We make small moulded parts and geared drives for other people's toys, and I want a drone of our own to keep those lines busy: a folding quadcopter with a camera, for teenagers and beginners who carry it in a jacket pocket. Plan on 200,000 a year. Folded it has to go into a 140 x 95 x 60 mm box insert; open, no more than 320 mm across either way with the rotors turning, and 130 g at most with its battery. No payload beyond the camera. I want 0.14 hours of hovering on a charge at about 14 W, from a 3.7 V battery, and at least a quarter more lift than weight so it climbs properly.

It flies in dry weather, 5 to 40 °C. The user sets the view anywhere from level to straight down before take-off and watches it live on a phone over Wi-Fi; our existing 2.4 GHz handset flies it. Batteries get swapped without tools, mustn't go in upside down, and charge from the 5 V micro-USB B cable we already pack. People will crash it, so a jammed rotor must switch the motors off, and a broken blade should be a job for a small cross-head screwdriver. It should take a 10 N thumb on the roof, and 10 N when our assemblers push plugs onto the electronics.

Ex-works cost without the handset should stay under 9 dollars. We have our own injection moulding, toolroom, board placement line and assembly benches. Regular suppliers do stamping, die casting, turning, extrusion, sintering, cold heading, springs, foam cutting, printing and small motors, so pick what suits.

**Design reasoning**

**1. What the targets mean for each rotor**

I budget 100 g, so a hover needs 0.98 / 4 = 0.245 N a rotor. My estimated tally of parts may reach 114 g, so I size the drive for 0.39 N a rotor: 1.56 N in all, 1.6 times the weight at 100 g and 1.4 times at 114 g. Loads on the structure are 0.4 N up at each hub, a 10 N thumb on the roof and a 10 N push on a plug.

**2. Two layers of arms, to fit the box**

The arms are 73 mm from pivot to rotor. With rotors of 57 mm radius, the discs then pass the body's sides by 5 mm or more. Open, the discs cover 288 x 259 mm.

The front and rear pivots are also about 73 mm apart lengthwise. With all arms at one height, each folded pod would land on the opposite hinge. Laying one 12 mm arm outside the other would widen the folded drone from 86 to at least 110 mm, over the 95 allowed. So the rear arms sit 25 mm lower and fold first. Their hubs end at 28.0 mm above the ground, under the front hinge's floor at 28.5. Folded size is about 125 x 86 x 53 mm. Front legs on the pods and two feet under the rear hinges give a level stance.

**3. Large slow rotors on geared brushed motors**

- *Small rotors driven directly:* ideal hover power goes as 1/diameter, so half-size rotors would need about twice the 14 W.
- *These rotors driven directly:* full thrust takes 3.9 N mm. At 0.64 N mm/A that is 6.1 A a motor, and 6.1 x 0.46 ohm loses 2.8 of the 3.7 V.
- *Brushless motors:* they last longer, but need four three-phase drivers. The 9 dollar aim decides for 7 x 16.5 mm coreless brushed motors, each with one MOSFET.

A 9-tooth pinion on a 48-tooth gear gives 5.33:1. At 6,500 rpm the motor turns at 34,700 rpm. Its 1.53 A gives 1.53 x 0.64 x 5.33 = 5.2 N mm before losses, for the 3.9 needed. The 2 A limit leaves an estimated 5.2 at the rotor.

The cell must supply 3.03 V at the motor + 1.53 x 0.12 in wiring + 6.6 x 0.07 in the cell = 3.68 V. Full thrust therefore needs a cell that still rests at 3.7 V.

**4. A motor lying in the arm**

Upright, can and shaft stand 21.5 mm high; my pod is 16.2 mm from cup to collar. The rear pods ride only 3.5 mm above the ground, so both layers would have to rise. Lying down, the can fits the 12 mm wide arm and drives a crown gear.

The price is that mesh depth follows the rotor's end float. The hub therefore stops on the end of a shaft ground to length, leaving 0.2 mm. The teeth overlap by 0.6 mm in flight, when lift holds the gear's hub against the lower bush, and by 0.4 with the rotor down. Two oiled bronze bushes, 6.2 mm between centres, carry the 1.5 mm journal. Its surface speed is only π x 1.5 x 6,500 / 60,000 = 0.51 m/s, so ball bearings would buy little.

**5. Hinges without springs or separate catches**

Each arm's eye turns on a hollow 6 mm post. A boss of the shell above enters the post and one screw joins them, so the hinge also fastens the shells. A moulded leaf clicks into one of two notches in the eye. The rotor's drag tries to turn the arm with up to 5.2 N mm; I estimate that the detent holds 14 and lets go at 35. Its leaf stays pressed in the notch, so creep will lower the 14: to be tested after warm storage. Windows under the detents' noses let the mould form them without slides.

The pivot's 0.22 mm play, over about 8.3 mm of height, lets a rotor rise or droop by about 2 mm. The flight controller must trim that out, and a folded rear rotor, pushed up, can touch the floor above it. If it catches there while folding, the 0.5 mm rounding of the hub cap must grow.

**6. Blades that give way**

Two PP blades a rotor swing on 3 mm pins. The cap seats on the pins, so its screws leave the blades free. A blade of about 0.5 g at 30 mm pulls 0.0005 x 0.030 x 681² = 7 N at full speed, which straightens it. Two screws free a pair.

**7. A camera set by thumb**

A servo would add mass, wiring and cost for a view chosen before take-off. The camera turns on two trunnions in the body's cheeks, with squeezed rubber rings for friction and stops at level and straight down. Its back is a barrel about the tilt axis, so no gap opens as it tilts.

**8. A battery that slides in from the tail**

A screwed door needs a tool. The 30 mm wide module slides 70 mm on two rails onto its connector. One finger lifts the latch (estimated 4 to 5 N) and draws the module out by a lip. It stands 13.2 mm high over a runner under its floor, against 12.4 mm from rail to deck, so upside down it stops at the mouth.

The 650 mAh cell holds 2.4 Wh; 14 W for 0.14 h uses 1.96 Wh, or 82%. Three 3 A pins a pole carry 9 A if they share it evenly, against 6.6 at full thrust and 8.5 at the motors' limits. The latter leaves only 6%, so the pins' heating is to be tested. The charger board is in the module, whose case has an opening for the micro-USB port.

**9. Boards and wires**

The flight board holds the controller, sensors, handset radio and motor switches. The video board sits by the camera, with its aerial on the deck. Two thin wires run from each motor through the arm and round the eye to a keyed plug. The rear ones rise outside the battery tunnel, behind a fence. The controller holds each motor to 2 A and cuts all four if one stays there for half a second. A watchdog chip beside it, still to be added to the circuit, is to reset it when its program has sent no pulse for 0.2 s. Its pins then let go, and pull-downs switch all four motors off.

The motor sockets lie 10 mm from the nearest board screw. A 10 N push bends a 10 mm strip of the 0.8 mm board to 100 / (10 x 0.8² / 6) = 94 MPa, against at least some 345 for FR4.

**10. Making it at 200,000 a year**

- Shells, arms, hubs, camera and battery housings: moulded ABS, with walls near 1 mm and mostly 0.6 to 1° of draft. Only the battery case needs slides.
- Lens and light guide: PC, in polished moulds. Blades: moulded PP.
- Pinion in PA6, gear in acetal: unlike plastics, to run dry. Precision moulds with pin gates.
- Rotor shafts: headed from stainless wire, knurled and ground.
- Pads: die-cut foam. Boards: placed and reflowed on our line; the through-hole connectors are soldered afterwards.
- Bought: motors, bushes, cell, camera module, connectors, switch, aerial, lamps, rubber rings and 39 tapping screws.

**11. Assembly and service**

1. Press pinions on motors, gears on shafts and bushes into arms.
2. Lay in the motor, push the shaft up from below, and press the hub on with the shaft's head on an anvil. Close the arm; add blades and cap.
3. Fit camera and video board into the tray together, then the aerial.
4. Set the rear arms on the belly, thread their plugs through the tray, lower it and screw it down.
5. Fit the wired flight and contact boards, front arms, lamps and plugs.
6. Stake button and light guide into the top cover, fit it with five screws and slide in the battery.

A front arm comes out once the battery and the top cover are off, since one of the cover's screws lies above the battery. A rear arm also needs the four belly screws.

**12. Check against the brief**

- Folded size: met, about 125 x 86 x 53 mm with the guards off. Open: met, 288 x 259 mm without guards; with them, to be kept within 320.
- Mass: met on the 100 g budget and at the 114 g tally. Some 120 g with rotor guards, and 123 g with a larger cell too, come close to the 130 allowed; to be weighed.
- Lift reserve: 1.6, or 1.4 at 114 g and 1.3 at 123 g; to be tested. It fades as the cell falls below 3.7 V.
- 3.7 V: met. 14 W: missed by my estimate of 4 A, or 14.8 W, at 114 g. 0.14 h: missed with guards, when 14.8 x (120 / 114)^1.5 = 16 W would drain 2.24 of the cell's 2.4 Wh, or 93%; about a tenth must stay in it, since its voltage collapses at the end. Both are still to be tested. A larger cell, some 3 g heavier, has to be worked out: a longer one would take the 8 mm in which the leads bend to the charger board. 14 W would allow only about 110 g: may a hover take up to 17 W?
- View from level to straight down: met, with stops at 0 and 90°; the rings' hold in flight is to be tested. Live picture and handset link: to be tested.
- Battery without tools, keyed: met, by the finger latch and 13.2 mm against 12.4. Micro-USB B: the port has still to be drawn on the charger board.
- Jammed-rotor cut-off: provided; to be tested. Blade change: met, two screws.
- 10 N on plugs: the flight board holds by calculation; the video board, on two screws, is to be tested with its aerial plug. 10 N on the roof: it runs into five posts; to be tested.
- 5 to 40 °C, dry: to be tested. The vents are open, so rain is excluded.
- 200,000 a year: processes suit it. Handed arms and covers cost eight moulds.
- 9 dollars: not costed; bought parts, mouldings, boards and assembly have to be added up before moulds are ordered. Brushed motors, the hand-set camera, moulded detents and nearly slide-free tooling serve it.

The motors' brushes wear, and their life has to be tested: how many hours of flight do you want? The rotors are unguarded, and their tips, at 0.057 x 681 = 39 m/s, can injure an eye or a finger: safe rotors are missed. Each arm needs a clip-on guard, for which the open size leaves (320 - 288) / 2 = 16 mm a side. Its hoop, its struts under the blades and a clip that holds in a crash yet comes off for folding have to be worked out. The power button acts through the controller and leaves the battery connected, so a hung program could keep the rotors turning, with the button in their midst: the watchdog therefore has to cut all four motors with no hand near them, which is to be tested with a halted program. Pulling the battery is the one hard disconnection.

The model that follows has neither the guards, the watchdog nor the larger cell. The guards, the watchdog and its test hold up its release; the larger cell holds up only the battery's moulds.

design.py (build123d, millimetres) builds the pieces and their assembly, and ends with product, the parts list, where each made piece names the folder of its shop programs. Its other words: bodies: what moves as one, the first standing still; joins: how the copies of a body hold; joints: a tree, each at 0 in the pose drawn; stops: copies that meet at the end of a range; couples: gears, screws, belts and cables; followers: pushed along until they touch; cables: drawn only; order: each copy with the way it comes from, and how far; show: about six seconds of the product at work; limbs: a latch, tab or flap that bends as part of its piece; yearly: how many are made in a year; spec: the ratings, loads, sizes and flows of such a product; drives: what moves each axis; balances: it walks, flies, swims or balances. Part 1 of 3:

FILE: design.py
"""Folding camera quadcopter. The nose points to +y; the origin lies under the middle of the four rotors."""
import math
from collections import namedtuple
from functools import cache

from build123d import *


# Mouldings
WALL, COVER_WALL = 1.0, 1.05
DRAFT = 1.0  # outside faces
RIB_DRAFT = 0.6  # ribs, bosses and bores
PLAY = 0.2  # between mouldings that move

# Foam pads
PAD_CORNER, WINDOW_CORNER = 1.0, 0.5

# Thread-forming screws: thread, pilot hole, clearance hole, boss
Screw = namedtuple("Screw", "d pilot clear boss")
SMALL, LARGE = Screw(1.4, 1.1, 1.6, 3.4), Screw(1.7, 1.35, 1.9, 3.8)
DRIVER = 4.0  # room for a PH0 blade

# Body: heights
WELL_Z = 4.0  # underside of the rear hinge well
BELLY_Z = 13.0
SKIRT_Z = 16.5  # seam of tray and belly
DECK_Z = 29.0
DECK_TOP = DECK_Z + WALL
SEAM_Z = 40.0  # seam of tray and cover round the nose
NOTCH_Z = 41.4  # the cover's rim over the front arms
KNEE_Z = 42.3  # where the cover's chamfer begins
CROWN_Z = 49.5

# Body: right halves of its outlines, from tail to nose. A third number bends the next edge by so many degrees.
WAIST = (20, 12.3)
TAIL = [(14.6, -49.5), (18, -38), (18.5, -17)]
SHOULDER = [WAIST, (30, 22.1, 19), (24, 67.6), (20.6, 70.9), (13, 73.7, 12)]
PLAN = TAIL + SHOULDER
CROWN = [(13.6, -49.2), (16, -37.5), (17.7, -17), (19.3, 12.6), (23.2, 16.4, 19), (17.8, 64.5), (16.5, 67.5), (11.5, 71, 12)]
CHIN = [(19.6, 12.3), (28, 20.3, 32), (19, 63.5), (16.5, 67.2), (12.5, 69.8, 12)]
FLARE = [(14.8, -49.6), (26.3, -38.9), (27.5, -25.5), (18.4, -17.2)]
FLARE_TOP = [TAIL[0], TAIL[1], (18.3, -25.5), TAIL[2]]
FLARE_KNEE = 19.0
TUNNEL = 15.25  # half width of the battery tunnel
SKIRT = 16.5  # half width outside it
CHEEK_X, CHEEK_Y = 9.7, 68.8  # inner face and tip of the camera's cheeks

# Roof: y, height of the centre band, height of the ridge above it, fall of the shoulder at x = 20 and at x = 32
ROOF = [(-51, 38.6, 0.5, 1.6, 5), (-49, 41.3, 0.8, 2.0, 6), (-46, 43.2, 1.1, 2.4, 7), (-41, 44.5, 1.3, 2.6, 8), (-33, 45.4, 1.3, 2.5, 8),
        (-20, 46.3, 1.2, 2.0, 7), (-5, 47.1, 1.0, 1.4, 6), (11, 47.6, 0.9, 1.0, 5.2), (27, 47.9, 0.8, 0.9, 5), (43, 47.7, 0.8, 0.8, 5),
        (56, 47.1, 0.8, 0.7, 5), (66, 46.1, 0.8, 0.6, 5), (72, 45.1, 0.7, 0.6, 5), (76, 44.0, 0.6, 0.6, 5)]
BAND, RIDGE = 10.7, (12.3, 13.3)  # half width of the centre band; flat top of the ridge
BUTTON_Y, BUTTON_D, BUTTON_NECK, BUTTON_ROOT, BUTTON_GAP = 11.3, 9.0, 4.0, 4.8, 0.7
BUTTON_SEAT, BUTTON_HINGE, BUTTON_PEGS = 46.0, 0.5, [(-2.2, -1.7), (2.2, -1.7)]  # its tab is staked under the cover
DOT_Y, DOT_PITCH, DOT_D = -14.1, 4.1, 2.4
DOTS = [DOT_Y + k * DOT_PITCH for k in (-1, 0, 1)]
GUIDE_Z, GUIDE_PEGS = 44.8, [(0, DOTS[0] - 3.2), (0, DOTS[-1] + 3.2)]  # so is the light guide's bar
TAB, PEG_D, PEG_HEAD = 1.2, 1.6, (2.6, 0.5)  # thickness of tab and bar; their heat stakes
GILL_Y, GILL_PITCH, GILL_LONG, GILL_X, GILL_DEEP, GILLS = 2.5, 9.5, 7.0, 15.0, 0.9, 3
LAMP_X, LAMP_Y, LAMP_Z = 16.0, 66.8, 40.5
LENS_FRONT, LENS_T = [(21, 71.9), (13.2, 74.6), (11.5, 73.8, 10)], 1.3
LENS_FACE = [(9, -1.2), (12.2, -2.6), (19.3, -2.6), (20.4, -1.4), (20.4, 2.6), (12.2, 2.6), (9, 1.2)]  # x, and z from the lamps
CHIN_TOP = 32.0  # the camera's level stop

# Arms. x runs from the pivot to the rotor, y to the leading side, z up from the seam of arm and arm cover.
ARM_L, ARM_W, ARM_TOP, ROOT_TOP, ARM_FLOOR = 73.0, 12.0, 9.7, 8.7, 1.1
EYE = ARM_W / 2
POD_R, POD_NECK, POD_KNEE, POD_TOP, POD_CUP = 10.4, 11.8, 8.2, 10.4, 3.0
DISC_R, DISC_TOP, COLLAR_R, COLLAR_TOP = 8.8, 12.0, 4.1, 13.2
NUB_ANGLE, NUB_R, NUB_D = 25, 10.0, 3.0  # two bosses on the rim of the pod
VENT_FROM, VENT_PITCH, VENT_Y, VENT = 14.3, 5.3, 2.3, (3.2, 1.8)
LUG_X, LUG_Y, LUG_D, LUG_TOP, LUG_FOOT = ARM_L - 14.3, 6.3, 4.2, 6.5, 1.5
ROOT_SCREW, ROOT_SEAT = 28.0, 0.5
LEG_TOP, LEG_FOOT = 12.0, 6.5
Arm = namedtuple("Arm", "pivot z sweep fold step scoop")
FRONT = Arm((23.5, 36.7), 31.5, 29.5, 112.5, (12.7, 17.5), 42)
REAR = Arm((19.5, -36.1), 6.5, 30.0, 111.5, (15.3, 20.1), 62)

# Arm pivots and their detents, in the arm's coordinates
POST_D, POST_TOP, POST_SEAT, POST_FLOOR = 5.85, 7.6, 2.0, 3.2  # 6 across at the foot
SEAT_Z = -1.5  # the floor that the post stands on
DOUBLER_D, DOUBLER = 20.0, 0.5  # the floor is that much thicker round a post
EYE_FLOAT = 0.3
DETENT_ANGLE, DETENT_W, DETENT_LAND = 100, 6.0, 0.8  # nose and notches have flanks of 45 degrees
DETENT_Z = (7.5, ROOT_TOP, 9.6)  # the nose bears between the first two heights; above them it leads the eye in
# The nose is drawn as moulded, 0.35 into the flank of its notch. Seated, it presses with 1 N and draws the arm against its stop:
# the arm stays there up to 14 N mm and lets go at 35, when the eye's rim bends the leaf by 0.6, or 1% at its root.
DETENT_TIP, NOTCH_FLOOR = 5.2, 5.35  # from the pivot
NOTCH_LEAD = 2.0  # degrees by which each notch's middle lies beyond the stop
FINGER, FINGER_TOP, FINGER_R = (6.2, 7.25), (6.1, 6.8), 0.4  # the leaf's inner and outer face at its root and at its top, from the pivot; its root radius
STOP_FROM = 3.3  # the buttress on which an open rear arm bears begins here, and runs to the well's corner
WIRE_GATE = (230, 266)  # the wires leave the eye between these angles
EYE_HUB, WIRE_HIGH = 4.05, 4.0  # they run in a groove round this hub

# Drive, in the arm's coordinates
MOTOR_D, MOTOR_L, MOTOR_SHAFT, MOTOR_OUT, MOTOR_NOSE = 7.0, 16.5, 0.8, 5.0, 2.5
MOTOR_PLAY = 0.3  # before the rear stop: the can's length varies by 0.2
MOTOR_X, MOTOR_Z = ARM_L - 10, 4.3  # front face and axis
CRADLES = [MOTOR_X - 1.8, MOTOR_X - 7, MOTOR_X - 12.3]
MOTOR_PAD, MOTOR_PAD_X = (10.0, 5.0, 1.2), MOTOR_X - 8.5  # the cover squeezes it by a third against the can
MODULE, PINION_TEETH, GEAR_TEETH, SHIFT, PRESSURE, BACKLASH = 0.3, 9, 48, 0.3, 20, 0.08
RATIO = GEAR_TEETH / PINION_TEETH
# Full-depth teeth, engaged by 0.6 in flight, and by 0.4 with the rotor down by its end float.
DATUM_R, TIP_ROOM = MODULE * (PINION_TEETH / 2 + SHIFT), 0.4 * MODULE
PINION_TIP, PINION_ROOT, PINION_L, PINION_GAP = DATUM_R + MODULE, DATUM_R - MODULE - TIP_ROOM, 2.8, 1.1
CROWN_TEETH = (7.05, 8.0)  # inner and outer radius
TOOTH_TIP, TOOTH_ROOT = MOTOR_Z - DATUM_R + MODULE, MOTOR_Z - PINION_TIP - TIP_ROOM  # in flight, when the lift draws the gear against its bush
GEAR_FOOT, GEAR_WEB, GEAR_HUB, GEAR_SPOKES = -0.4, 0.9, 3.9, 6
SHAFT_D, SHAFT_HEAD, SHAFT_TOP = 1.5, (2.6, 0.6), 18.3
GEAR_SEAT, HUB_SEAT = 1.6, 1.4  # the upper knurl passes the bushes, and the gear passes the journal
END_FLOAT = 0.2  # left when the floor of the hub's bore meets the shaft's ground end
BUSH_D, BUSH_L, BUSH_Z = 4.0, 2.0, (5.1, COLLAR_TOP - 1.9)
JOURNAL = (BUSH_Z[0] - 0.5, BUSH_Z[1] + BUSH_L - 0.2)
PRESS, LIGHT_PRESS = 0.06, 0.02  # interference in mouldings; the light one under a knurl, in polycarbonate and in plugs

# Rotors; z as on the arm
HUB_L, HUB_W, HUB_FOOT, HUB_Z, HUB_BOSS = 19.0, 7.0, BUSH_Z[1] + BUSH_L + END_FLOAT, 15.5, 4.6
BLADE_Z, BLADE_T, BLADE_PIVOT, BLADE_EYE, PIN_D = 16.7, 2.2, 6.0, 6.0, 3.0
CAP_Z, CAP_T, CAP_SEAT = BLADE_Z + BLADE_T + PLAY, 2.4, 1.1
HUB_PIP = (1.5, 1.9)  # centres the cap
ROTOR_R = 57.0
BLADE_SWING = 118
# Blade: distance from its pivot, leading and trailing edge, pitch angle, thickness, camber
BLADE = [(4.5, 3, -3, 0, BLADE_T, 0), (7.6, 3.7, -4, 11, 1.8, 0.2), (10.7, 4.9, -6, 20, 1.4, 0.5), (13.8, 5.7, -7.6, 24, 1.2, 0.7), (16.9, 6, -8, 23.5, 1.1, 0.8),
         (23.1, 5.9, -7.6, 21, 1.0, 0.8), (32.4, 5.3, -6.5, 17.5, 0.95, 0.7), (41.7, 4.6, -5.3, 15, 0.9, 0.55), (ROTOR_R - BLADE_PIVOT, 3.9, -4, 13, 0.85, 0.4)]
BLADE_STEP = 1.55  # between the sections of its loft

# Camera. z points out of the lens, y up, from the tilt axis.
CAMERA_Y, CAMERA_Z = 64.5, 23.5
CAMERA_W, CAMERA_H, CAMERA_FACE, CAMERA_KNEE, CAMERA_BACK, CAMERA_WALL = 17.9, 17.0, 8.5, 7.3, 8.3, 1.15
BEZEL, BEZEL_H, BEZEL_WALL = (12.0, 10.6), 0.8, 1.2  # the frame round the lens
TRUNNION_D, TRUNNION_X = 4.0, 12.0
SENSOR, SENSOR_Z, HOLDER_Z, BARREL_D = 8.0, (0.7, 1.5), 4.7, 7.0
CAMERA_PEGS = [(6.3, 4.6), (-6.3, 4.6)]
RIBBON_Y, RIBBON_SLOT = -3.0, 13.2  # it passes the ribbon's 12.5 wide tail
TILT, RING_CORD = 90, 1.0

# Battery module, in the body's coordinates
PACK_W, PACK_Y, PACK_Z, PACK_WALL = 30.0, (-49.5, 20.5), (16.6, 28.7), 1.0
CELL, CELL_Y = (25.0, 41.5, 8.0), -14.5
CELL_HEAD, CELL_HEAD_H, CELL_PLAY = 4.5, 3.6, 0.4  # its taped protection board; room before its end stops
PAD = (18.0, 24.0, 1.0)
BARB_Y, BARB_L, BARB_Z = (-36, 4), 5.0, (26.4, 27.6)
LATCH_W, LATCH_ROOT, LATCH_Y, LATCH_DEEP, SLOT = 20.6, -30.5, -43.3, 1.3, 1.0  # 4 to 5 N under the tongue frees it
LATCH_BARB, LATCH_RIBS = 1.4, (-45.5, -43, -40.5)  # width of its two barbs; the ribs that the finger presses
PULL_W, PULL_H, PULL_EAR = 25.6, 5.5, 1.2  # the lip that the same finger draws the module out by; two ears tie it to the floor
LATCH_STOP, LATCH_LIFT = -45.5, 2.3  # a rib of the lid ends the tongue's travel here
KEY_X, KEY_Y, KEY = 5.8, (8, 19), 1.1  # a runner under the floor: upside down, the module doesn't enter
PLUG_Z, PLUG_PINS, PLUG_PITCH, USB_X = 22.6, 6, 2.0, 9.8

# Boards
BOARD_CORNER, LEAD_HOLE = 1.0, 1.1
FLIGHT, FLIGHT_Y, FLIGHT_Z = (28.0, 52.0, 0.8), 1.0, 33.0
FLIGHT_TOP = FLIGHT_Z + FLIGHT[2]
FLIGHT_HOLES = [(x, y) for x in (-11.5, 11.5) for y in (-11.5, 9.5)]
MOTOR_SOCKETS = {"Front right": (10, 19.5), "Front left": (-10, 19.5), "Rear right": (10, -21.5), "Rear left": (-10, -21.5)}
LAMP_SOCKETS = [(9.5, 13.5), (-9.5, 13.5)]
VIDEO_SOCKET = (-2.5, 5.6)
FEED_PADS = [(-2.2, 20), (2.2, 20)]
AERIAL_PAD = (12.4, -7.5)
SWITCH_Y, SWITCH_H, SWITCH_TRAVEL = 12.5, 7.0, 0.25
BAROMETER, FOAM, GASKET, GASKET_HOLE = (-5.4, -15.3), (6.5, 6.5, 2.0), (6.5, 6.5, 1.5), 3.5  # the gasket's window keeps all glue off the sensor's port
Plug = namedtuple("Plug", "poles pitch long wide high mated offset")  # offset: of the housing from its row of pins
MOTOR_PLUG = Plug(2, 2.0, 5.9, 4.5, 6.0, 8.0, -0.55)  # JST PH
LAMP_PLUG, VIDEO_PLUG = Plug(2, 1.25, 4.25, 3.2, 4.2, 5.7, 0.45), Plug(3, 1.25, 5.5, 3.2, 4.2, 5.7, 0.45)  # Molex PicoBlade
VIDEO, VIDEO_Y, VIDEO_Z = (29.0, 24.0, 0.8), 38.4, 18.0
VIDEO_HOLES = [(-12, 47.9), (12, 28.9)]
VIDEO_INLET, VIDEO_AERIAL = (-5.5, 29), (-11.5, 35)
DIPOLE, DIPOLE_AT = (3.0, 24.0), (-12, 52.8)  # the sleeve's diameter and length; its fed end
WHIP_D, WHIP_L, WHIP_OUT, WHIP_R = 0.8, 29.0, 1.0, 2.0  # sleeve and whip are a quarter wave each; the whip turns back along the deck
UFL_D, UFL_HIGH, UFL_MATED, UFL_TAIL, COAX_D = 2.0, 1.25, 2.5, 3.0, 1.1  # Hirose U.FL
CONTACT, CONTACT_Y = (30.0, 16.2, 1.0), 23.8  # stands across the tunnel, between the rails and the flight board; y is its front face
CONTACT_Z, CONTACT_SLOT = PACK_Z[0] + CONTACT[1] / 2, (CONTACT_Y - CONTACT[2] - 0.17, CONTACT_Y + 0.17)
CONTACT_PADS = [(-2.2, 26.2), (2.2, 26.2)]  # x, z
CHARGER, CHARGER_Y = (27.4, 9.9, 1.0), 14.6  # stands across the battery case; y is its rear face
CELL_PADS = [(-3.5, 19.5), (3.5, 19.5)]  # x, z

# Where the shells are screwed together
COVER_SCREWS = [(19.2, 52), (-19.2, 52), (0, -39)]
BELLY_SCREWS, BELLY_SEAT = [(11.6, 52.8), (-11.6, 52.8)], 15.4  # the camera's ribbon lies between their bosses
RISER = (11.5, 17.3, -25.4, -19.0)  # the rear motors' plugs are threaded up through here, beside the deepest part of a folded arm's scoop
FENCE, FENCE_TOP = (15.35, 16.3), DECK_TOP + 1  # a blade of the belly then closes the tunnel's wall, with their wires outside it
FINGER_BAY, CATCH = (7.5, -35), -44.5  # half width and front of the recess under the latch; the wall that its barbs catch behind
WELL = [FINGER_BAY, (FINGER_BAY[0], CATCH), (10.8, CATCH), (15, -48.6), (22.3, -45), FLARE[1], FLARE[2], (17.6, -16.4), (15.8, -5)]  # its corners stand 2 out of the hoods to back the open arms
RAIL_X, RAIL_W, RAIL_RAMP = 8.0, 1.0, 4.0
BELLY_VENTS, VENT_GRID, VENT_W = [(28, 48), (0, 20)], 3.0, 1.8  # from y to y; pitch and width
DECK_WINDOWS = [(-7, 7, -34, -23), (-9, 9, -19, -4), (-9, 9, 0, 12.5), (-7.5, 7.5, 16, 29), (-14.5, 9, 26.5, 44), (5, 14.5, 32, 44)]  # from x to x, from y to y; the last two lie over the video board's sockets

Corner = namedtuple("Corner", "name arm side hand spin")  # hand: 1 if the arm leads with its left; spin: 1 anticlockwise
CORNERS = [Corner("Front right", FRONT, 1, 1, 1), Corner("Front left", FRONT, -1, -1, -1),
           Corner("Rear right", REAR, 1, -1, -1), Corner("Rear left", REAR, -1, 1, 1)]
FRONTS, REARS = CORNERS[:2], CORNERS[2:]
SIDES = (1, -1)
UP = (Align.CENTER, Align.CENTER, Align.MIN)
CUT = Mode.SUBTRACT


# ---------------------------------------------------------------- outlines and drafted features
def bend(point):
    return point[2] if len(point) > 2 else 0


def polar(r, angle, x=0):
    return x + r * math.cos(math.radians(angle)), r * math.sin(math.radians(angle))


def whole(half):
    """The right half of an outline and its mirror image, anticlockwise."""
    back = half[::-1]
    return half + [(-p[0], p[1], bend(q)) for p, q in zip(back, back[1:] + [(0, 0)])]


def sided(points, side):
    return [(side * p[0], p[1], side * bend(p)) for p in points]


def rect(x0, x1, y0, y1):
    return [(x0, y0), (x1, y0), (x1, y1), (x0, y1)]


def rounded(w, h, r):
    x, y = w / 2, h / 2
    return [(x - r, -y, 90), (x, r - y), (x, y - r, 90), (x - r, y), (r - x, y, 90), (-x, y - r), (-x, r - y, 90), (r - x, -y)]


def turned(points, angle, at=(0, 0), hand=1):
    c, s = math.cos(math.radians(angle)), math.sin(math.radians(angle))
    return [(at[0] + c * p[0] - s * hand * p[1], at[1] + s * p[0] + c * hand * p[1], hand * bend(p)) for p in points]


def inset(points, by):
    """The outline moved inward; by is one size, or one for each edge."""
    edges = list(zip(points, points[1:] + points[:1]))
    way = math.copysign(1, sum(p[0] * q[1] - q[0] * p[1] for p, q in edges))
    sizes = by if isinstance(by, list) else [by] * len(points)
    normals = [math.atan2(q[1] - p[1], q[0] - p[0]) + way * math.pi / 2 for p, q in edges]
    moved = []
    for k, p in enumerate(points):
        a, b = normals[k - 1] + math.radians(bend(points[k - 1])) / 2, normals[k] - math.radians(bend(p)) / 2
        if abs(math.sin(b - a)) < 0.02:
            dx, dy = sizes[k] * math.cos(b), sizes[k] * math.sin(b)
        else:
            dx = (sizes[k - 1] * math.sin(b) - sizes[k] * math.sin(a)) / math.sin(b - a)
            dy = (sizes[k] * math.cos(a) - sizes[k - 1] * math.cos(b)) / math.sin(b - a)
        moved.append((p[0] + dx, p[1] + dy, bend(p)))
    return moved


def sketch(points, z=0, plane=Plane.XY):
    """The face inside an outline of lines and arcs."""
    edges = []
    for p, q in zip(points, points[1:] + points[:1]):
        a, b = Vector(p[0], p[1], z), Vector(q[0], q[1], z)
        middle = (a + b) / 2 + Vector(b.Y - a.Y, a.X - b.X) * math.tan(math.radians(bend(p)) / 4) / 2
        edges.append(Edge.make_three_point_arc(a, middle, b) if bend(p) else Edge.make_line(a, b))
    return plane * Face(Wire(edges))


def lean(height, draft=RIB_DRAFT):
    return abs(height) * math.tan(math.radians(draft))


def stack(*levels, plane=Plane.XY):
    """A solid through outlines at several heights: (outline, z), ..."""
    return Solid.make_loft([sketch(points, z, plane).outer_wire() for points, z in levels], ruled=True)


def prism(points, z0, z1, draft=RIB_DRAFT, plane=Plane.XY):
    """The outline at z0, drawn to z1; it narrows by the draft."""
    return stack((points, z0), (inset(points, lean(z1 - z0, draft)), z1), plane=plane)


def rib(points, tip, root):
    """A rib with this outline at its tip; it thickens toward its root."""
    return prism(points, tip, root, -RIB_DRAFT)


def pin(at, d, tip, root, draft=RIB_DRAFT):
    """A boss or core pin of diameter d at its tip; it thickens toward its root."""
    plane = Plane((*at[:2], tip), x_dir=(1, 0, 0), z_dir=(0, 0, root - tip))
    if not draft:
        return Solid.make_cylinder(d / 2, abs(root - tip), plane)
    return Solid.make_cone(d / 2, d / 2 + lean(root - tip, draft), abs(root - tip), plane)


def bore(at, d, z0, z1):
    return pin(at, d, z0, z1, 0)


def pilot_hole(at, screw, opening, floor):
    """The cored hole in which a screw forms its thread."""
    return pin(at, screw.pilot - lean(floor - opening), floor, opening)


def mouth(at, d, z, way, size=0.3):
    """The lead-in chamfer of a hole that opens at z, upward (way 1) or downward."""
    return pin(at, d - 0.1, z - way * (size + 0.05), z + way * 0.05, 45)


def block(x0, x1, y0, y1, z0, z1):
    return Solid.make_box(abs(x1 - x0), abs(y1 - y0), abs(z1 - z0), Plane((min(x0, x1), min(y0, y1), min(z0, z1))))


def pivot(corner):
    return corner.side * corner.arm.pivot[0], corner.arm.pivot[1]


def heading(corner):
    """The direction of an open arm."""
    sweep = corner.arm.sweep if corner.arm is FRONT else -corner.arm.sweep
    return sweep if corner.side > 0 else 180 - sweep


def on_arm(corner, points, angle=0):
    """An outline in an open arm's coordinates, turned about the pivot, as it lies on the body."""
    return turned(turned(points, angle), heading(corner), pivot(corner), corner.hand)


def arm_place(corner):
    return Location((*pivot(corner), corner.arm.z), (0, 0, heading(corner)))


# ---------------------------------------------------------------- skins
def roof_section(y, z, ridge, near, far, plain, backing):
    top, edge = z + ridge - 0.45 - backing, RIDGE[1] + 0.5
    fall = lambda x: (x - edge) * (near * (32 - x) / (20 - edge) + far * (x - 20) / (32 - edge)) / 12
    shoulder = [(x, top - fall(x)) for x in ((GILL_X, 24, 32) if plain else (edge, 20, 32))]
    half = [(RIDGE[0], z - 0.3), shoulder[0]] if plain else [(BAND, z - 0.3), (RIDGE[0], z + ridge), (RIDGE[1], z + ridge), shoulder[0]]
    at = lambda x, high: Vector(x, y, high)
    edges = [Edge.make_three_point_arc(at(-half[0][0], half[0][1]), at(0, z), at(*half[0])), Edge.make_line(at(-32, 20), at(32, 20))]
    for s in SIDES:
        edges += [Edge.make_line(at(s * p[0], p[1]), at(s * q[0], q[1])) for p, q in zip(half, half[1:])]
        edges += [Edge.make_spline([at(s * x, high) for x, high in shoulder]), Edge.make_line(at(s * 32, shoulder[-1][1]), at(s * 32, 20))]
    return Wire(edges)


@cache
def roof(depth=0.0):
    """All that lies under the cover's ridged top, or under its plain inner face at that depth."""
    sections = []
    for k, (y, z, ridge, near, far) in enumerate(ROOF):
        before, after = ROOF[max(k - 1, 0)], ROOF[min(k + 1, len(ROOF) - 1)]
        slope = math.atan2(after[1] - before[1], after[0] - before[0])
        backing = GILL_DEEP * depth * (-40 < y < 15)  # the wall is thicker under the gills
        sections.append(roof_section(y + depth * math.sin(slope), z - depth * math.cos(slope), ridge, near, far + 0.3 * depth, depth > 0, backing))
    return Solid.make_loft(sections)


@cache
def cover_skin(depth=0.0):
    plan, foot = inset(whole(PLAN), depth), DECK_TOP - 2 * depth
    sides = stack((inset(plan, -lean(KNEE_Z - foot, DRAFT)), foot), (plan, KNEE_Z - depth / 2), (inset(whole(CROWN), 1.6 * depth), CROWN_Z))
    return (sides & roof(depth)).solid()


def bowl_skin(depth=0.0):
    """The tray under the shoulders and the nose."""
    levels = [(inset(whole(CHIN), 1.05 * depth), DECK_Z + depth), (inset(whole(SHOULDER), 1.05 * depth), SEAM_Z)]
    return stack(*levels, *[(inset(whole(SHOULDER), depth), SEAM_Z + 1)] * bool(depth))


def hood_skin(depth=0.0):
    """The flared rear corners."""
    flare = inset(whole(FLARE), depth)
    knee = inset(flare, [0.05, 0.05, 0.05, 0, 0.05, 0.05, 0.05, 0.05])
    return stack((flare, SKIRT_Z - depth), (knee, FLARE_KNEE - depth / 2), (inset(whole(FLARE_TOP), depth), DECK_TOP - depth))


SKIRT_FRONT = [(SKIRT, 61), (13.6, CHEEK_Y), (CHEEK_X, CHEEK_Y), (CHEEK_X, CAMERA_Y - CAMERA_H / 2)]


def belly_skin(depth=0.0):
    rim = inset(whole([(SKIRT, -15)] + SKIRT_FRONT), lean(DECK_Z - SKIRT_Z))
    chamfer = [1.4] * 2 + [0.1] * 5 + [1.4] * 2 + [0.1]
    levels = [(inset(inset(rim, chamfer), depth), BELLY_Z + depth), (inset(rim, 1.08 * depth), SKIRT_Z)]
    return stack(*levels, *[(inset(rim, depth), SKIRT_Z + 1)] * bool(depth))


def well_skin(depth=0.0):
    """The deep rear part of the belly, which holds the rear hinges."""
    rim = whole(WELL)
    flanks = [0.25] * 4 + [0.5] * 4
    floor = inset(rim, flanks + [5.5] + flanks[::-1] + [0.25])
    levels = [(inset(floor, depth), WELL_Z + depth), (inset(rim, depth), SKIRT_Z)]
    return stack(*levels, *[(inset(rim, depth), SKIRT_Z + 1)] * bool(depth))


def arm_outline(arm):
    return [(arm.step[1], -EYE), (ARM_L - 7, -EYE), (ARM_L - 7, EYE), (0, EYE, 105), (*polar(EYE, 195), 105), (*polar(EYE, 300), -arm.scoop)]


def pod_outline():
    x, y = polar(POD_R, 113, ARM_L)
    return [(ARM_L - POD_NECK, -EYE - 0.3), (x, -y, 113), (ARM_L + POD_R, 0, 113), (x, y), (ARM_L - POD_NECK, EYE + 0.3, 35)]


ROTOR = (ARM_L, 0)
LUGS = [(LUG_X, s * LUG_Y) for s in SIDES]
NUBS = [polar(NUB_R, s * NUB_ANGLE, ARM_L) for s in SIDES]


@cache
def arm_skin(arm):
    beam = inset([(arm.step[1], -EYE), (ARM_L - 7, -EYE), (ARM_L - 7, EYE), (arm.step[0], EYE)], lean(ROOT_TOP))
    pod = pod_outline()
    with BuildPart() as skin:
        add(prism(arm_outline(arm), 0, ROOT_TOP))
        add(stack((beam, ROOT_TOP), (inset(beam, 0.9), ARM_TOP)))
        add(stack((pod, 0), (inset(pod, lean(POD_KNEE, DRAFT)), POD_KNEE), (inset(pod, 1.1), POD_TOP)))
        add(pin(ROTOR, 2 * DISC_R - 1, DISC_TOP, POD_TOP, 15))
        add(pin(ROTOR, 2 * COLLAR_R, COLLAR_TOP, DISC_TOP, 5))
        add([pin(at, LUG_D - 0.3, LUG_TOP, 0, DRAFT) for at in LUGS] + [pin(at, NUB_D - 0.1, POD_KNEE - 0.5, 0) for at in NUBS])
    return skin.part


@cache
def arm_cover_skin(arm):
    pod = pod_outline()
    with BuildPart() as skin:
        add(prism(arm_outline(arm), 0, -ARM_FLOOR, DRAFT))
        add(stack((pod, 0), (inset(pod, 0.05), -1.8), (inset(pod, 0.9), -POD_CUP)))
        add([pin(at, LUG_D - 0.2, -LUG_FOOT, 0, 2) for at in LUGS] + [pin(at, NUB_D, -POD_CUP if arm is FRONT else -LUG_FOOT, 0) for at in NUBS])
        if arm is FRONT:
            add(leg(arm))
    return skin.part


def leg(arm, depth=0.0):
    taper = math.degrees(math.atan((LEG_TOP - LEG_FOOT) / 2 / (arm.z - POD_CUP)))
    solid = pin(ROTOR, LEG_FOOT - 2 * depth, 1.5 * depth - arm.z, -POD_CUP + 0.2 + depth, taper)
    return solid if depth else solid.fillet(1, [solid.edges().sort_by(Axis.Z)[0]])


def blade_rows():
    """The blade's table at even steps, smoothed: a loft through uneven sections bulges."""
    def row(x):
        x = min(max(x, BLADE[0][0]), BLADE[-1][0])
        a, b = next((a, b) for a, b in zip(BLADE, BLADE[1:]) if x <= b[0])
        return [u + (v - u) * (x - a[0]) / (b[0] - a[0]) for u, v in zip(a, b)]
    count = round((BLADE[-1][0] - BLADE[0][0]) / BLADE_STEP)
    places = [BLADE[0][0] + k * BLADE_STEP for k in range(1, count)]
    return [BLADE[0], *([(u + 2 * v + w) / 4 for u, v, w in zip(row(x - BLADE_STEP), row(x), row(x + BLADE_STEP))] for x in places), BLADE[-1]]


def blade_section(row, wider=0.0, under=0.0):
    """A cambered section with blunt edges; with under, the mould steel below its middle line."""
    x, lead, trail, pitch, thick, camber = row
    middle = BLADE_Z + BLADE_T / 2
    edge = thick - 0.4 * camber
    at = lambda y, rise: Vector(x, -y, middle + y * math.tan(math.radians(pitch)) + rise)
    line = lambda s: [at(lead, s * edge / 2), at((lead + trail) / 2, camber + s * thick / 2), at(trail, s * edge / 2)]
    if under:
        a, b, c = line(0)
        ring = [c, c + Vector(0, wider), Vector(x, c.Y + wider, -under), Vector(x, a.Y - wider, -under), a - Vector(0, wider), a]
        return Wire([Edge.make_spline([a, b, c])] + [Edge.make_line(p, q) for p, q in zip(ring, ring[1:])])
    top, bottom = line(1), line(-1)
    return Wire([Edge.make_spline(top), Edge.make_line(top[2], bottom[2]), Edge.make_spline(bottom[::-1]), Edge.make_line(bottom[0], top[0])])


def camera_skin(depth=0.0):
    face = inset(rounded(CAMERA_W, CAMERA_H, 3), depth)
    return stack((face, -depth), (inset(face, lean(CAMERA_KNEE)), CAMERA_KNEE - depth / 2), (inset(face, 1.2 - depth / 2), CAMERA_FACE - depth))


CAMERA = Plane((0, CAMERA_Y, CAMERA_Z), x_dir=(-1, 0, 0), z_dir=(0, 1, 0)).location


# ---------------------------------------------------------------- what the four hinges share
def swing(corner, z0, z1):
    """The room that an arm sweeps. Its two faces are the arm's hard stops; it widens from z0 to z1."""
    reach, fold = 45, corner.arm.fold
    wedge = [(0, EYE), (reach, EYE), polar(1.8 * reach, -fold / 2), *turned([(reach, -EYE), (0, -EYE)], -fold)]
    return rib(on_arm(corner, wedge), z0, z1)


def post(at, z, foot):
    """A post that rises from a floor, still without its holes; z is the height of its arm's seam."""
    solid = pin(at, POST_D, z + POST_TOP, foot)
    return solid.chamfer(0.35, None, [solid.edges().sort_by(Axis.Z)[-1]])


def post_bore(at, z, foot):
    """The driver's way up to the screw's seat."""
    return pin(at, DRIVER, z + POST_SEAT, foot - 1, 0.5)


def post_holes(at, z, foot):
    return [post_bore(at, z, foot), bore(at, LARGE.clear, z, z + POST_TOP), pin(at, LARGE.boss + 0.1, z + POST_FLOOR, z + POST_TOP + 1)]


def pilot(at, z, root):
    """The boss of the shell above, which enters a post and takes its screw."""
    boss = pin(at, LARGE.boss, z + POST_FLOOR, root)
    boss = boss.chamfer(0.5, None, [boss.edges().sort_by(Axis.Z)[0]])
    return boss - pilot_hole(at, LARGE, z + POST_FLOOR, z + POST_SEAT + 6.7)


def thrust_ribs(corner, root):
    """Three gussets on a pilot, which take the lift from the top of the eye."""
    tip = corner.arm.z + ROOT_TOP + EYE_FLOAT
    return [rib(on_arm(corner, rect(1.2, 4.6, -0.5, 0.5), angle), tip, root) for angle in (0, 120, 240)]


def collar(corner):
    return pin(pivot(corner), 8.8, corner.arm.z - ARM_FLOOR, corner.arm.z + SEAT_Z - 0.1)


def doubler(corner, outline):
    """A pad under the floor, within its outline, which spreads the load of post and detent."""
    under = corner.arm.z + SEAT_Z - WALL
    return pin(pivot(corner), DOUBLER_D, under - DOUBLER, under, 45) & prism(outline, under, under - DOUBLER, 0)


def wedge(tip, back, land=DETENT_LAND):
    """The outline of a detent's nose or notch, which points at the pivot."""
    half = land / 2 + back - tip
    return [(back, -half), (back, half), (tip, land / 2), (tip, -land / 2)]


def finger(corner):
    """The detent: an upright, tapered leaf whose nose clicks into the notches of the eye."""
    (inner, outer), (low, high, top), floor = FINGER, (corner.arm.z + z for z in DETENT_Z), corner.arm.z + SEAT_Z
    at = lambda points: on_arm(corner, points, DETENT_ANGLE)
    x, y = polar(1, heading(corner) + corner.hand * DETENT_ANGLE)
    section = [(inner, floor - 0.2), (outer + FINGER_R, floor - 0.2), (outer + FINGER_R, floor, -85), (outer, floor + FINGER_R), (FINGER_TOP[1], top), (FINGER_TOP[0], top)]
    leaf = prism(section, -DETENT_W, DETENT_W, 0, Plane((*pivot(corner), 0), x_dir=(x, y, 0), z_dir=(y, -x, 0)))
    leaf &= prism(at(rect(DETENT_TIP, outer + 2, -DETENT_W / 2, DETENT_W / 2)), floor - 0.2, top + 1)
    nose, back = at(wedge(DETENT_TIP, inner + 0.2)), at(wedge(FINGER_TOP[0] - 0.1, inner + 0.2))
    return leaf + stack((nose, low), (nose, high), (back, top))


def finger_window(corner, top):
    """The hole in the floor through which the mould reaches the underside of the detent's nose."""
    half, foot = DETENT_W / 2 + 0.1, corner.arm.z + SEAT_Z - 2.5
    return prism(on_arm(corner, rect(4.7, FINGER[0] + 0.05, -half, half), DETENT_ANGLE), foot, top, 0)


def fold_stop(corner, start, end, foot, top):
    return prism(on_arm(corner, rect(start, end, -EYE - 1.4, -EYE), -corner.arm.fold), foot, top)


# ---------------------------------------------------------------- body
def lens_face(more=0.0):
    return inset(whole([(x, LAMP_Z + z) for x, z in LENS_FACE[:4]] + [(x, LAMP_Z + z) for x, z in LENS_FACE[4:]]), -more)


def lens_window(more=0.1):
    return prism(lens_face(more), -80, -LAMP_Y - 1.3, 0, Plane.XZ)


def keyhole(gap, root):
    """The power button's outline, a disc on a neck, widened by a gap."""
    r, neck = BUTTON_D / 2 + gap, BUTTON_NECK / 2 + gap
    drop = math.sqrt(r * r - neck * neck)
    sweep = 180 - math.degrees(math.asin(neck / r))
    return [(neck, root), (neck, BUTTON_Y - drop, sweep), (0, BUTTON_Y + r, sweep), (-neck, BUTTON_Y - drop), (-neck, root)]


def button_foot():
    return rect(-4.2, 4.2, BUTTON_HINGE - 4.4, BUTTON_HINGE)


def guide_bar():
    return rect(-2.3, 2.3, GUIDE_PEGS[0][1] - 1.9, GUIDE_PEGS[1][1] + 1.9)


def cover_reliefs():
    """The cover's rim stands higher round the nose, and higher still over the front arms."""
    return [block(-40, 40, 36, 80, 20, SEAM_Z), *(swing(c, NOTCH_Z, 20) for c in FRONTS)]


STAKES = [(at, BUTTON_SEAT) for at in BUTTON_PEGS] + [(at, GUIDE_Z) for at in GUIDE_PEGS]  # place and seat


@cache
def cover_shell():
    """ABS shell with two ridges, gills, three light dots and the power button's keyhole."""
    inside = cover_skin(WALL / 2)
    with BuildPart() as cover:
        add(cover_skin())
        add(cover_skin(COVER_WALL), mode=CUT)
        add(cover_reliefs() + [lens_window()], mode=CUT)
        for side in SIDES:
            for k in range(GILLS):
                y = GILL_Y - k * GILL_PITCH
                gill = sided([(GILL_X, y), (GILL_X, y - GILL_LONG), (22, y - GILL_LONG - 1.5), (22, y - 1.5)], side)
                add(prism(gill, KNEE_Z, CROWN_Z, 0) - Pos(0, 0, -GILL_DEEP) * roof(), mode=CUT)
        for at in COVER_SCREWS + [pivot(c) for c in FRONTS]:
            add(pilot(at, FRONT.z, CROWN_Z) & inside)
        for c in FRONTS:
            add([gusset & inside for gusset in thrust_ribs(c, CROWN_Z)])
        # Seats and pegs of the button and the light guide
        add([rib(button_foot(), BUTTON_SEAT, CROWN_Z) & inside, rib(guide_bar(), GUIDE_Z, CROWN_Z) & inside])
        add([bore(at, PEG_D, seat - TAB, seat) for at, seat in STAKES])
        add([bore((0, y), DOT_D, GUIDE_Z, CROWN_Z) for y in DOTS], mode=CUT)
        add(prism(keyhole(BUTTON_GAP, BUTTON_ROOT), GUIDE_Z, CROWN_Z, 0), mode=CUT)
    return cover.part


@cache
def make_top_cover():
    """The shell with its pegs' ends melted into heads."""
    with BuildPart() as cover:
        add(cover_shell())
        add([bore(at, PEG_HEAD[0], seat - TAB - PEG_HEAD[1], seat - TAB) for at, seat in STAKES])
    return cover.part


@cache
def make_button_cap():
    """The power button, flush with the roof, on a tab that flexes."""
    under, half = BUTTON_SEAT - TAB, BUTTON_NECK / 2
    with BuildPart() as cap:
        add(prism(keyhole(0, BUTTON_ROOT + 0.05), BUTTON_SEAT, CROWN_Z, 0) & roof())
        add(prism(whole([button_foot()[1], button_foot()[2], (half, BUTTON_HINGE), (half, BUTTON_ROOT + 1.4)]), under, BUTTON_SEAT, 0))
        add(pin((0, SWITCH_Y), 2.0, FLIGHT_TOP + SWITCH_H + 0.1, BUTTON_SEAT))
        add([bore(at, PEG_D + 0.1, under, BUTTON_SEAT) for at in BUTTON_PEGS], mode=CUT)
    return cap.part


@cache
def make_light_guide():
    """Three clear rods on a bar; they lead the light of the board's LEDs to the dots."""
    with BuildPart() as guide:
        add(prism(guide_bar(), GUIDE_Z - TAB, GUIDE_Z, 0))
        add([bore(at, PEG_D + 0.1, GUIDE_Z - TAB, GUIDE_Z) for at in GUIDE_PEGS], mode=CUT)
        for y in DOTS:
            add(bore((0, y), DOT_D - 0.1, GUIDE_Z, CROWN_Z) & roof())
            add(pin((0, y), 2, FLIGHT_TOP + 1.4, GUIDE_Z - TAB))
    return guide.part


def lens_plan(depth):
    """All that lies behind the lens's front face, or behind a face that much deeper."""
    return prism(whole([(LENS_FRONT[0][0], 60)] + [(p[0], p[1] - depth, bend(p)) for p in LENS_FRONT]), DECK_TOP, CROWN_Z, 0)


LENS_CATCH, CATCH_Y = rect(-4, 4, LAMP_Z - 1.9, LAMP_Z + 1.8), (71.4, 72.55)  # a tab behind the lens's middle, which both shells hold


@cache
def make_nose_lens():
    """Two blue lamp lenses on one strip, with a socket behind each for its LED."""
    with BuildPart() as lens:
        add(lens_plan(0) - lens_plan(LENS_T))
        add(lens_window(0), mode=Mode.INTERSECT)
        add([prism(LENS_CATCH, -CATCH_Y[0], -CATCH_Y[1], 0, Plane.XZ), block(-5.2, 5.2, CATCH_Y[0], 73.5, LAMP_Z - 1.2, LAMP_Z + 1.2)])
        for side in SIDES:
            along_y = Plane.XZ.location
            add(along_y * pin((side * LAMP_X, LAMP_Z), 5, -LAMP_Y - 1, -76) & lens_plan(LENS_T / 2))
            add(along_y * pin((side * LAMP_X, LAMP_Z), 3 - LIGHT_PRESS, -LAMP_Y - 5.3, -LAMP_Y, 0), mode=CUT)
    return lens.part


def chin_notch():
    return prism(rect(-CHEEK_X, CHEEK_X, CAMERA_Y - CAMERA_H / 2 - 0.3, 80), CHIN_TOP, BELLY_Z, -RIB_DRAFT)


def tunnel():
    """The room between the skirts: battery tunnel, video bay and the hollow cheeks."""
    half = [(TUNNEL, -60), (TUNNEL, 60.8), (12.7, CHEEK_Y - 1.25), (CHEEK_X + 1.25, CHEEK_Y - 1.25), (CHEEK_X + 1.25, CAMERA_Y - CAMERA_H / 2 + 1)]
    return rib(whole(half), DECK_Z, SKIRT_Z - 1)


def vents(span, count, width):
    return [rect(k * VENT_GRID - width / 2, k * VENT_GRID + width / 2, *span) for k in range(-(count // 2), count // 2 + 1)]


@cache
def make_main_tray():
    """The frame: a deck with the shoulders' bowl and the front posts above it, the battery tunnel and the rear hoods below."""
    with BuildPart() as tray:
        add(bowl_skin() - bowl_skin(WALL))
        add([swing(c, DECK_TOP, CROWN_Z) for c in FRONTS] + [block(-25, 25, 0, 22, DECK_TOP, CROWN_Z), lens_window()], mode=CUT)
        add(prism(whole([(TAIL[2][0] - 0.6, TAIL[2][1] - 0.6), TAIL[2], (WAIST[0] + 0.2, WAIST[1] + 0.7)]), DECK_Z, DECK_TOP, 0))
        add(hood_skin() - hood_skin(WALL))
        add(prism(whole([(SKIRT, RISER[3])] + SKIRT_FRONT), DECK_Z, SKIRT_Z))
        add(prism(rect(-SKIRT, SKIRT, TAIL[0][1], RISER[2]), DECK_Z, SKIRT_Z) & hood_skin(WALL / 2))  # the tunnel's walls under the hoods
        add([tunnel(), chin_notch()], mode=CUT)
        # Hinges
        for c in FRONTS:
            add(doubler(c, inset(whole(CHIN), 0.3)) - tunnel())
            add(finger_window(c, DECK_TOP + 1), mode=CUT)
            add([post(pivot(c), FRONT.z, DECK_TOP), collar(c), finger(c), fold_stop(c, 18, 21, DECK_TOP, SEAM_Z)])
            add(rib(sided([(16.6, 27), (16.6, 18.6), (18.9, 17), (19.3, 18), (17.6, 19.3), (17.6, 27)], c.side), SEAM_Z - 0.5, DECK_TOP))  # screens the inside
            add(post_holes(pivot(c), FRONT.z, DECK_Z), mode=CUT)
        for c in REARS:
            add([feature - tunnel() & (hood_skin(WALL / 2) + bore(pivot(c), 10, WELL_Z, SKIRT_Z)) for feature in [pilot(pivot(c), REAR.z, DECK_Z), *thrust_ribs(c, DECK_Z)]])
        for at in COVER_SCREWS:
            add(post(at, FRONT.z, DECK_TOP))
            add(post_holes(at, FRONT.z, DECK_Z), mode=CUT)
        # Seats of boards, lamps, camera and belly
        add([pin(at, SMALL.boss, FLIGHT_Z, DECK_TOP) for at in FLIGHT_HOLES])
        add([pilot_hole(at, SMALL, FLIGHT_Z, DECK_Z) for at in FLIGHT_HOLES], mode=CUT)
        add([pin(at, SMALL.boss, VIDEO_Z + VIDEO[2], DECK_Z) for at in VIDEO_HOLES] + [pin(at, LARGE.boss, SKIRT_Z, DECK_Z) for at in BELLY_SCREWS])
        add([pilot_hole(at, SMALL, VIDEO_Z + VIDEO[2], VIDEO_Z + 5) for at in VIDEO_HOLES] + [pilot_hole(at, LARGE, SKIRT_Z, BELLY_SEAT + 7) for at in BELLY_SCREWS], mode=CUT)
        for side in SIDES:
            for y0, y1 in ((PACK_Y[1] + 0.15, CONTACT_SLOT[0]), (CONTACT_SLOT[1], CONTACT_Y + 1.2)):
                add(rib(sided(rect(13.6, TUNNEL + 0.4, y0, y1), side), SKIRT_Z, DECK_Z))  # slot of the contact board
            add(rib(sided(rect(LAMP_X - 2, LAMP_X + 1, LAMP_Y - 1.1, LAMP_Y - 0.05), side), LAMP_Z - 0.3, DECK_TOP) & bowl_skin(WALL / 2).fuse(block(-20, 20, 60, 68, SEAM_Z, CROWN_Z)))  # backs the lamp
            add(rib(sided([(17.9, 8), (16.9, 8), (16.0, -12), (17.0, -12)], side), DECK_TOP + 1.5, DECK_TOP))  # locates the cover's rim
            slot = [(CAMERA_Y - TRUNNION_D / 2 - 0.15, SKIRT_Z - 1), (CAMERA_Y + TRUNNION_D / 2 + 0.15, SKIRT_Z - 1), (CAMERA_Y + TRUNNION_D / 2 + 0.05, CAMERA_Z, 178), (CAMERA_Y - TRUNNION_D / 2 - 0.05, CAMERA_Z)]
            add(prism(slot, side * (CHEEK_X - 1), side * (CHEEK_X + 1.6), 0, Plane.YZ), mode=CUT)
            add(prism(sided(rect(*RISER), side), DECK_Z - 0.5, DECK_TOP + 1, 0), mode=CUT)
        add([prism(turned(rounded(x1 - x0, y1 - y0, 1.5), 0, ((x0 + x1) / 2, (y0 + y1) / 2)), DECK_Z - 0.5, DECK_TOP + 1, 0) for x0, x1, y0, y1 in DECK_WINDOWS], mode=CUT)
        slit = rect(0.1 - TUNNEL, TUNNEL - 0.1, CONTACT_SLOT[0] - 0.1, CONTACT_SLOT[1] + 0.1)  # the contact board drops in from above, on its leads
        add(stack((slit, DECK_Z - 0.3), (slit, DECK_TOP - 0.4), (inset(slit, -0.5), DECK_TOP + 0.1)), mode=CUT)
        # Forks for the aerial's sleeve and whip
        (x, y), (d, long) = DIPOLE_AT, DIPOLE
        for side in SIDES:
            add([rib(rect(x + along - 1, x + along + 1, y + side * (d / 2 + 0.05), y + side * (d / 2 + 0.05 + WALL)), DECK_TOP + 0.8 * d, DECK_TOP) for along in (4, long - 4)])
            whip = x + long + WHIP_OUT + WHIP_R
            add(rib(rect(whip + side * 0.5, whip + side * (0.5 + WALL), y - 8, y - 6.5), DECK_TOP + 0.8 * d, DECK_TOP))
    return tray.part


def foot(corner):
    return pin(pivot(corner), 6.6, 0, WELL_Z + 0.5, 6)


def keyway():
    """The notch in the finger bay's front wall that passes the battery's runner."""
    return rib(rect(KEY_X - KEY / 2 - 0.45, KEY_X + KEY / 2 + 0.45, WELL[0][1] - 1, WELL[0][1] + 2), PACK_Z[0] - KEY - 0.3, SKIRT_Z + 1)


def rail(side):
    """The battery slides on two of these. Each rises on a ramp from a wall of the finger bay, and ends under the contact board."""
    start, inside = FINGER_BAY[1] + WALL / 2, belly_skin(WALL / 2) + well_skin(WALL / 2)
    blade = rib(sided(rect(RAIL_X - RAIL_W / 2, RAIL_X + RAIL_W / 2, start, CONTACT_Y + 1.5), side), PACK_Z[0], WELL_Z + WALL)
    ramp = prism([(start - 1, SKIRT_Z), (start + 1, SKIRT_Z), (start + RAIL_RAMP, PACK_Z[0]), (start - 1, PACK_Z[0] + 1)], -SKIRT, SKIRT, 0, Plane.YZ)
    return (blade & inside) - ramp


@cache
def make_belly_cover():
    """Closes the tunnel from below; its deep end carries the rear posts and feet, and has a bay for the finger that frees the battery."""
    with BuildPart() as belly:
        add([belly_skin(), well_skin()])
        add([belly_skin(WALL), well_skin(WALL), keyway()], mode=CUT)
        for c in REARS:
            add(rib(on_arm(c, [(STOP_FROM, EYE - 1), (9, EYE - 1), (9, 14), (STOP_FROM - 1, 14)]), SKIRT_Z, WELL_Z + WALL) & well_skin(WALL / 2))  # buttress of the open arm's stop
            add(doubler(c, inset(whole(WELL), 0.8)))
            add(swing(c, WELL_Z + WALL, DECK_Z), mode=CUT)
            add(finger_window(c, WELL_Z + WALL + 1), mode=CUT)
            add([foot(c), post(pivot(c), REAR.z, WELL_Z + WALL), collar(c), finger(c), fold_stop(c, 17.5, 24.4, WELL_Z + WALL, SKIRT_Z)])
            add(stack((sided(rect(RAIL_X, 16, -14.2, -13), c.side), WELL_Z + WALL), (sided(rect(14.4, 15.9, -14.1, -13.1), c.side), SKIRT_Z - 0.5)))  # backs the fold stop
            add(post_holes(pivot(c), REAR.z, 0), mode=CUT)
        for side in SIDES:
            add(rail(side))
            add(rib(sided(rect(*FENCE, RISER[2] + 0.25, RISER[3] - 0.25), side), FENCE_TOP, WELL_Z + WALL))
            add(rib(sided(rect(FENCE[0], FENCE[1] - 0.1, RISER[3] - 1, TAIL[2][1]), side), SKIRT_Z - 0.5, WELL_Z + WALL))  # ties the fence to the well's wall
            add(rib(sided(rect(CHEEK_X + 0.35, CHEEK_X + 1.4, CAMERA_Y - 1.8, CAMERA_Y + 1.8), side), CAMERA_Z - TRUNNION_D / 2 - 0.03, BELLY_Z + WALL))  # closes the trunnion's slot
            add(rib(sided(rect(TUNNEL - 1, TUNNEL, 29, 46), side), SKIRT_Z + 0.9, BELLY_Z + WALL + 1.2) + rib(sided(rect(TUNNEL - 1, TUNNEL + 0.3, 29, 46), side), SKIRT_Z, BELLY_Z + WALL))  # lip
        lip = CAMERA_Y - CAMERA_H / 2
        add(rib(rect(-4, 4, lip - 1.1, lip - 0.13), SKIRT_Z + 2, SKIRT_Z))  # the camera's lower stop
        add([pin(at, POST_D, SKIRT_Z, BELLY_Z + WALL) for at in BELLY_SCREWS])
        add([hole for at in BELLY_SCREWS for hole in (pin(at, DRIVER, BELLY_SEAT, BELLY_Z - 1), bore(at, LARGE.clear, BELLY_Z, SKIRT_Z))], mode=CUT)
        add([prism(slot, BELLY_Z - 1, BELLY_Z + WALL + 0.5, 0) for span in BELLY_VENTS for slot in vents(span, 5, VENT_W)], mode=CUT)
    return belly.part


# ---------------------------------------------------------------- arms
def sector(inner, outer, start, end):
    return [polar(inner, start), (*polar(outer, start), end - start), polar(outer, end), (*polar(inner, end), start - end)]


def wire_gate():
    return prism(sector(EYE_HUB + 0.3, EYE + 1, *WIRE_GATE), -0.5, WIRE_HIGH - 0.5)


def notches(arm, tip, root):
    """Where the detent clicks in: one for the open arm, one for the folded arm."""
    outline = inset(wedge(NOTCH_FLOOR, EYE + 1), lean(DETENT_Z[0]))
    return [rib(turned(outline, DETENT_ANGLE + turn), tip, root) for turn in (-NOTCH_LEAD, arm.fold + NOTCH_LEAD)]


def eye_bore():
    return pin((0, 0), POST_D + PLAY, ROOT_TOP, -ARM_FLOOR)


def u_slot(width, x0, x1):
    """A slot across a rib that opens downward with a lead-in, and ends in a half circle about the motor's axis."""
    flare = width / 2 + lean(MOTOR_Z - 1.6)
    return prism([(-flare, 1.6), (-flare - 0.8, -1), (flare + 0.8, -1), (flare, 1.6), (width / 2, MOTOR_Z, 179), (-width / 2, MOTOR_Z)], x0, x1, 0, Plane.YZ)


def vent_slots():
    return [prism(turned(rounded(*VENT, 0.7), 0, (ARM_L - VENT_FROM - k * VENT_PITCH, side * VENT_Y)), ROOT_TOP - 1, ARM_TOP + 0.5, 0) for k in range(3) for side in SIDES]

@cache
def arm_upper(arm):
    """The arm's upper shell, open below: eye, wire channel, motor cradle and pod."""
    pod, ceiling = inset(pod_outline(), WALL), ARM_TOP - WALL
    beam = inset(rect(arm.step[1] + 1, ARM_L - 7, WALL - EYE, EYE - WALL), lean(ROOT_TOP - WALL))
    with BuildPart() as upper:
        add(arm_skin(arm))
        add([prism(inset(arm_outline(arm), WALL), 0, ROOT_TOP - WALL), stack((beam, ROOT_TOP - WALL), (inset(beam, 0.7), ceiling)),
             stack((pod, 0), (inset(pod, lean(POD_KNEE, DRAFT)), POD_KNEE - 0.3), (inset(pod, 0.9), POD_TOP - WALL)),
             pin(ROTOR, 2 * DISC_R - 2.6, DISC_TOP - WALL, POD_TOP - WALL, 15)], mode=CUT)
        # Eye: a hub, solid behind the notches, with a groove for the wires
        add([pin((0, 0), 2 * EYE_HUB, 0, ROOT_TOP - 0.5), pin((0, 0), 2 * EYE - 1.1, WIRE_HIGH, ROOT_TOP - 0.5) & prism(inset(arm_outline(arm), 0.5), 0, ROOT_TOP, 0)])
        add(rib([(2.2, 2.2), (3.6, 3.6), (3.6, 5.5), (0, 5.5, WIRE_GATE[0] - 90), polar(5.5, WIRE_GATE[0]), (*polar(3.2, WIRE_GATE[0]), 45 - WIRE_GATE[0])], 0, ROOT_TOP - 0.5))
        add([eye_bore(), mouth((0, 0), POST_D + PLAY + 0.2, 0, -1), wire_gate(), *notches(arm, -0.1, ARM_TOP)], mode=CUT)
        # Motor cradle between a bulkhead and a rear stop
        for x, width in [(MOTOR_X + 0.53, MOTOR_NOSE + 1.4), *((x, MOTOR_D - PRESS) for x in CRADLES)]:
            span, top = (6.9, POD_KNEE + 1.4) if x > MOTOR_X else (EYE - 0.6, ceiling + 0.1)
            add(rib(rect(x - 0.45, x + 0.45, -span, span), 0.8, top) - u_slot(width, x - 1, x + 1) & arm_skin(arm))
        back = MOTOR_X - MOTOR_L - MOTOR_PLAY
        stop = rect(back - 1.1, back, -1.1, 1.1)
        add(stack((inset(stop, [0.05, 0.5, 0.05, 0.05]), MOTOR_Z + 1.8), (inset(stop, 0.03), MOTOR_Z + 2.7), (stop, ceiling + 0.1)))
        # Screw bosses and the tube of the bushes
        add([rib(rect(x - 2, x + 2, y * 4.5 / LUG_Y, y * 5.5 / LUG_Y), 0, ceiling) for x, y in LUGS])
        add([pin((ROOT_SCREW, 0), SMALL.boss, ROOT_SEAT + ARM_FLOOR, ceiling + 0.1), pin(ROTOR, BUSH_D + 2.2, BUSH_Z[0], DISC_TOP - 0.5)])
        if arm is FRONT:  # two more screws take a knock on the leg
            add([pin(at, NUB_D, 0, POD_KNEE + 0.6, 0) & arm_skin(arm) for at in NUBS])
            add([pilot_hole(at, SMALL, 0, POD_KNEE - 1.7) for at in NUBS], mode=CUT)
        add([pilot_hole(at, SMALL, 0, 4.4) for at in LUGS] + [pilot_hole((ROOT_SCREW, 0), SMALL, ROOT_SEAT + ARM_FLOOR, ceiling)], mode=CUT)
        add([bore(ROTOR, BUSH_D - PRESS, z, z + BUSH_L) for z in BUSH_Z] + [pin(ROTOR, BUSH_D - 1.2, BUSH_Z[1], BUSH_Z[0])], mode=CUT)
        add([mouth(ROTOR, BUSH_D - PRESS, COLLAR_TOP, 1), mouth(ROTOR, BUSH_D - PRESS, BUSH_Z[0], -1, 0.2), *vent_slots()], mode=CUT)
    return upper.part


@cache
def arm_lower(arm):
    """The cover under an arm, with the gear's cup and, in front, the leg."""
    pod = inset(pod_outline(), WALL)
    with BuildPart() as lower:
        add(arm_cover_skin(arm))
        add(stack((pod, 0), (inset(pod, 0.05), -1.4), (inset(pod, 0.55), ARM_FLOOR - POD_CUP)), mode=CUT)
        if arm is FRONT:
            add(leg(arm, WALL), mode=CUT)
            add([pin(at, NUB_D, 0, -POD_CUP, 0) for at in NUBS])
            add([bore(at, SMALL.clear, -POD_CUP, 0) for at in NUBS], mode=CUT)
        add([eye_bore(), mouth((0, 0), POST_D + PLAY + 0.2, -ARM_FLOOR, -1, 0.4), *notches(arm, 0.1, -2)], mode=CUT)
        add([rib(rect(ROOT_SCREW + 5, MOTOR_X - MOTOR_L - 2.5, side * 3.75, side * 4.9), 1.2, 0) for side in SIDES])  # lips
        add(pin((ROOT_SCREW, 0), POST_D, ROOT_SEAT + ARM_FLOOR, 0))
        add([pin((ROOT_SCREW, 0), DRIVER, ROOT_SEAT, -2), *(bore(at, SMALL.clear, -3, 3) for at in LUGS + [(ROOT_SCREW, 0)])], mode=CUT)
    return lower.part


def handed(part, hand):
    if hand > 0:
        return part
    with BuildPart() as other:
        add(part)
        mirror(about=Plane.XZ, mode=Mode.REPLACE)
    return other.part


def make_front_right_arm():
    return handed(arm_upper(FRONT), 1)


def make_front_left_arm():
    return handed(arm_upper(FRONT), -1)


def make_rear_right_arm():
    return handed(arm_upper(REAR), -1)


def make_rear_left_arm():
    return handed(arm_upper(REAR), 1)


def make_front_right_arm_cover():
    return handed(arm_lower(FRONT), 1)


def make_front_left_arm_cover():
    return handed(arm_lower(FRONT), -1)


def make_rear_right_arm_cover():
    return handed(arm_lower(REAR), -1)


def make_rear_left_arm_cover():
    return handed(arm_lower(REAR), 1)


# ---------------------------------------------------------------- drives and rotors
def involute(angle):
    return math.tan(angle) - angle


BASE_R = MODULE * PINION_TEETH / 2 * math.cos(math.radians(PRESSURE))


def tooth_angle(r):
    """Half the angle that a tooth of the pinion takes up at radius r."""
    alpha = math.radians(PRESSURE)
    return (math.pi / 2 + 2 * SHIFT * math.tan(alpha)) / PINION_TEETH + involute(alpha) - involute(math.acos(min(BASE_R / r, 1)))
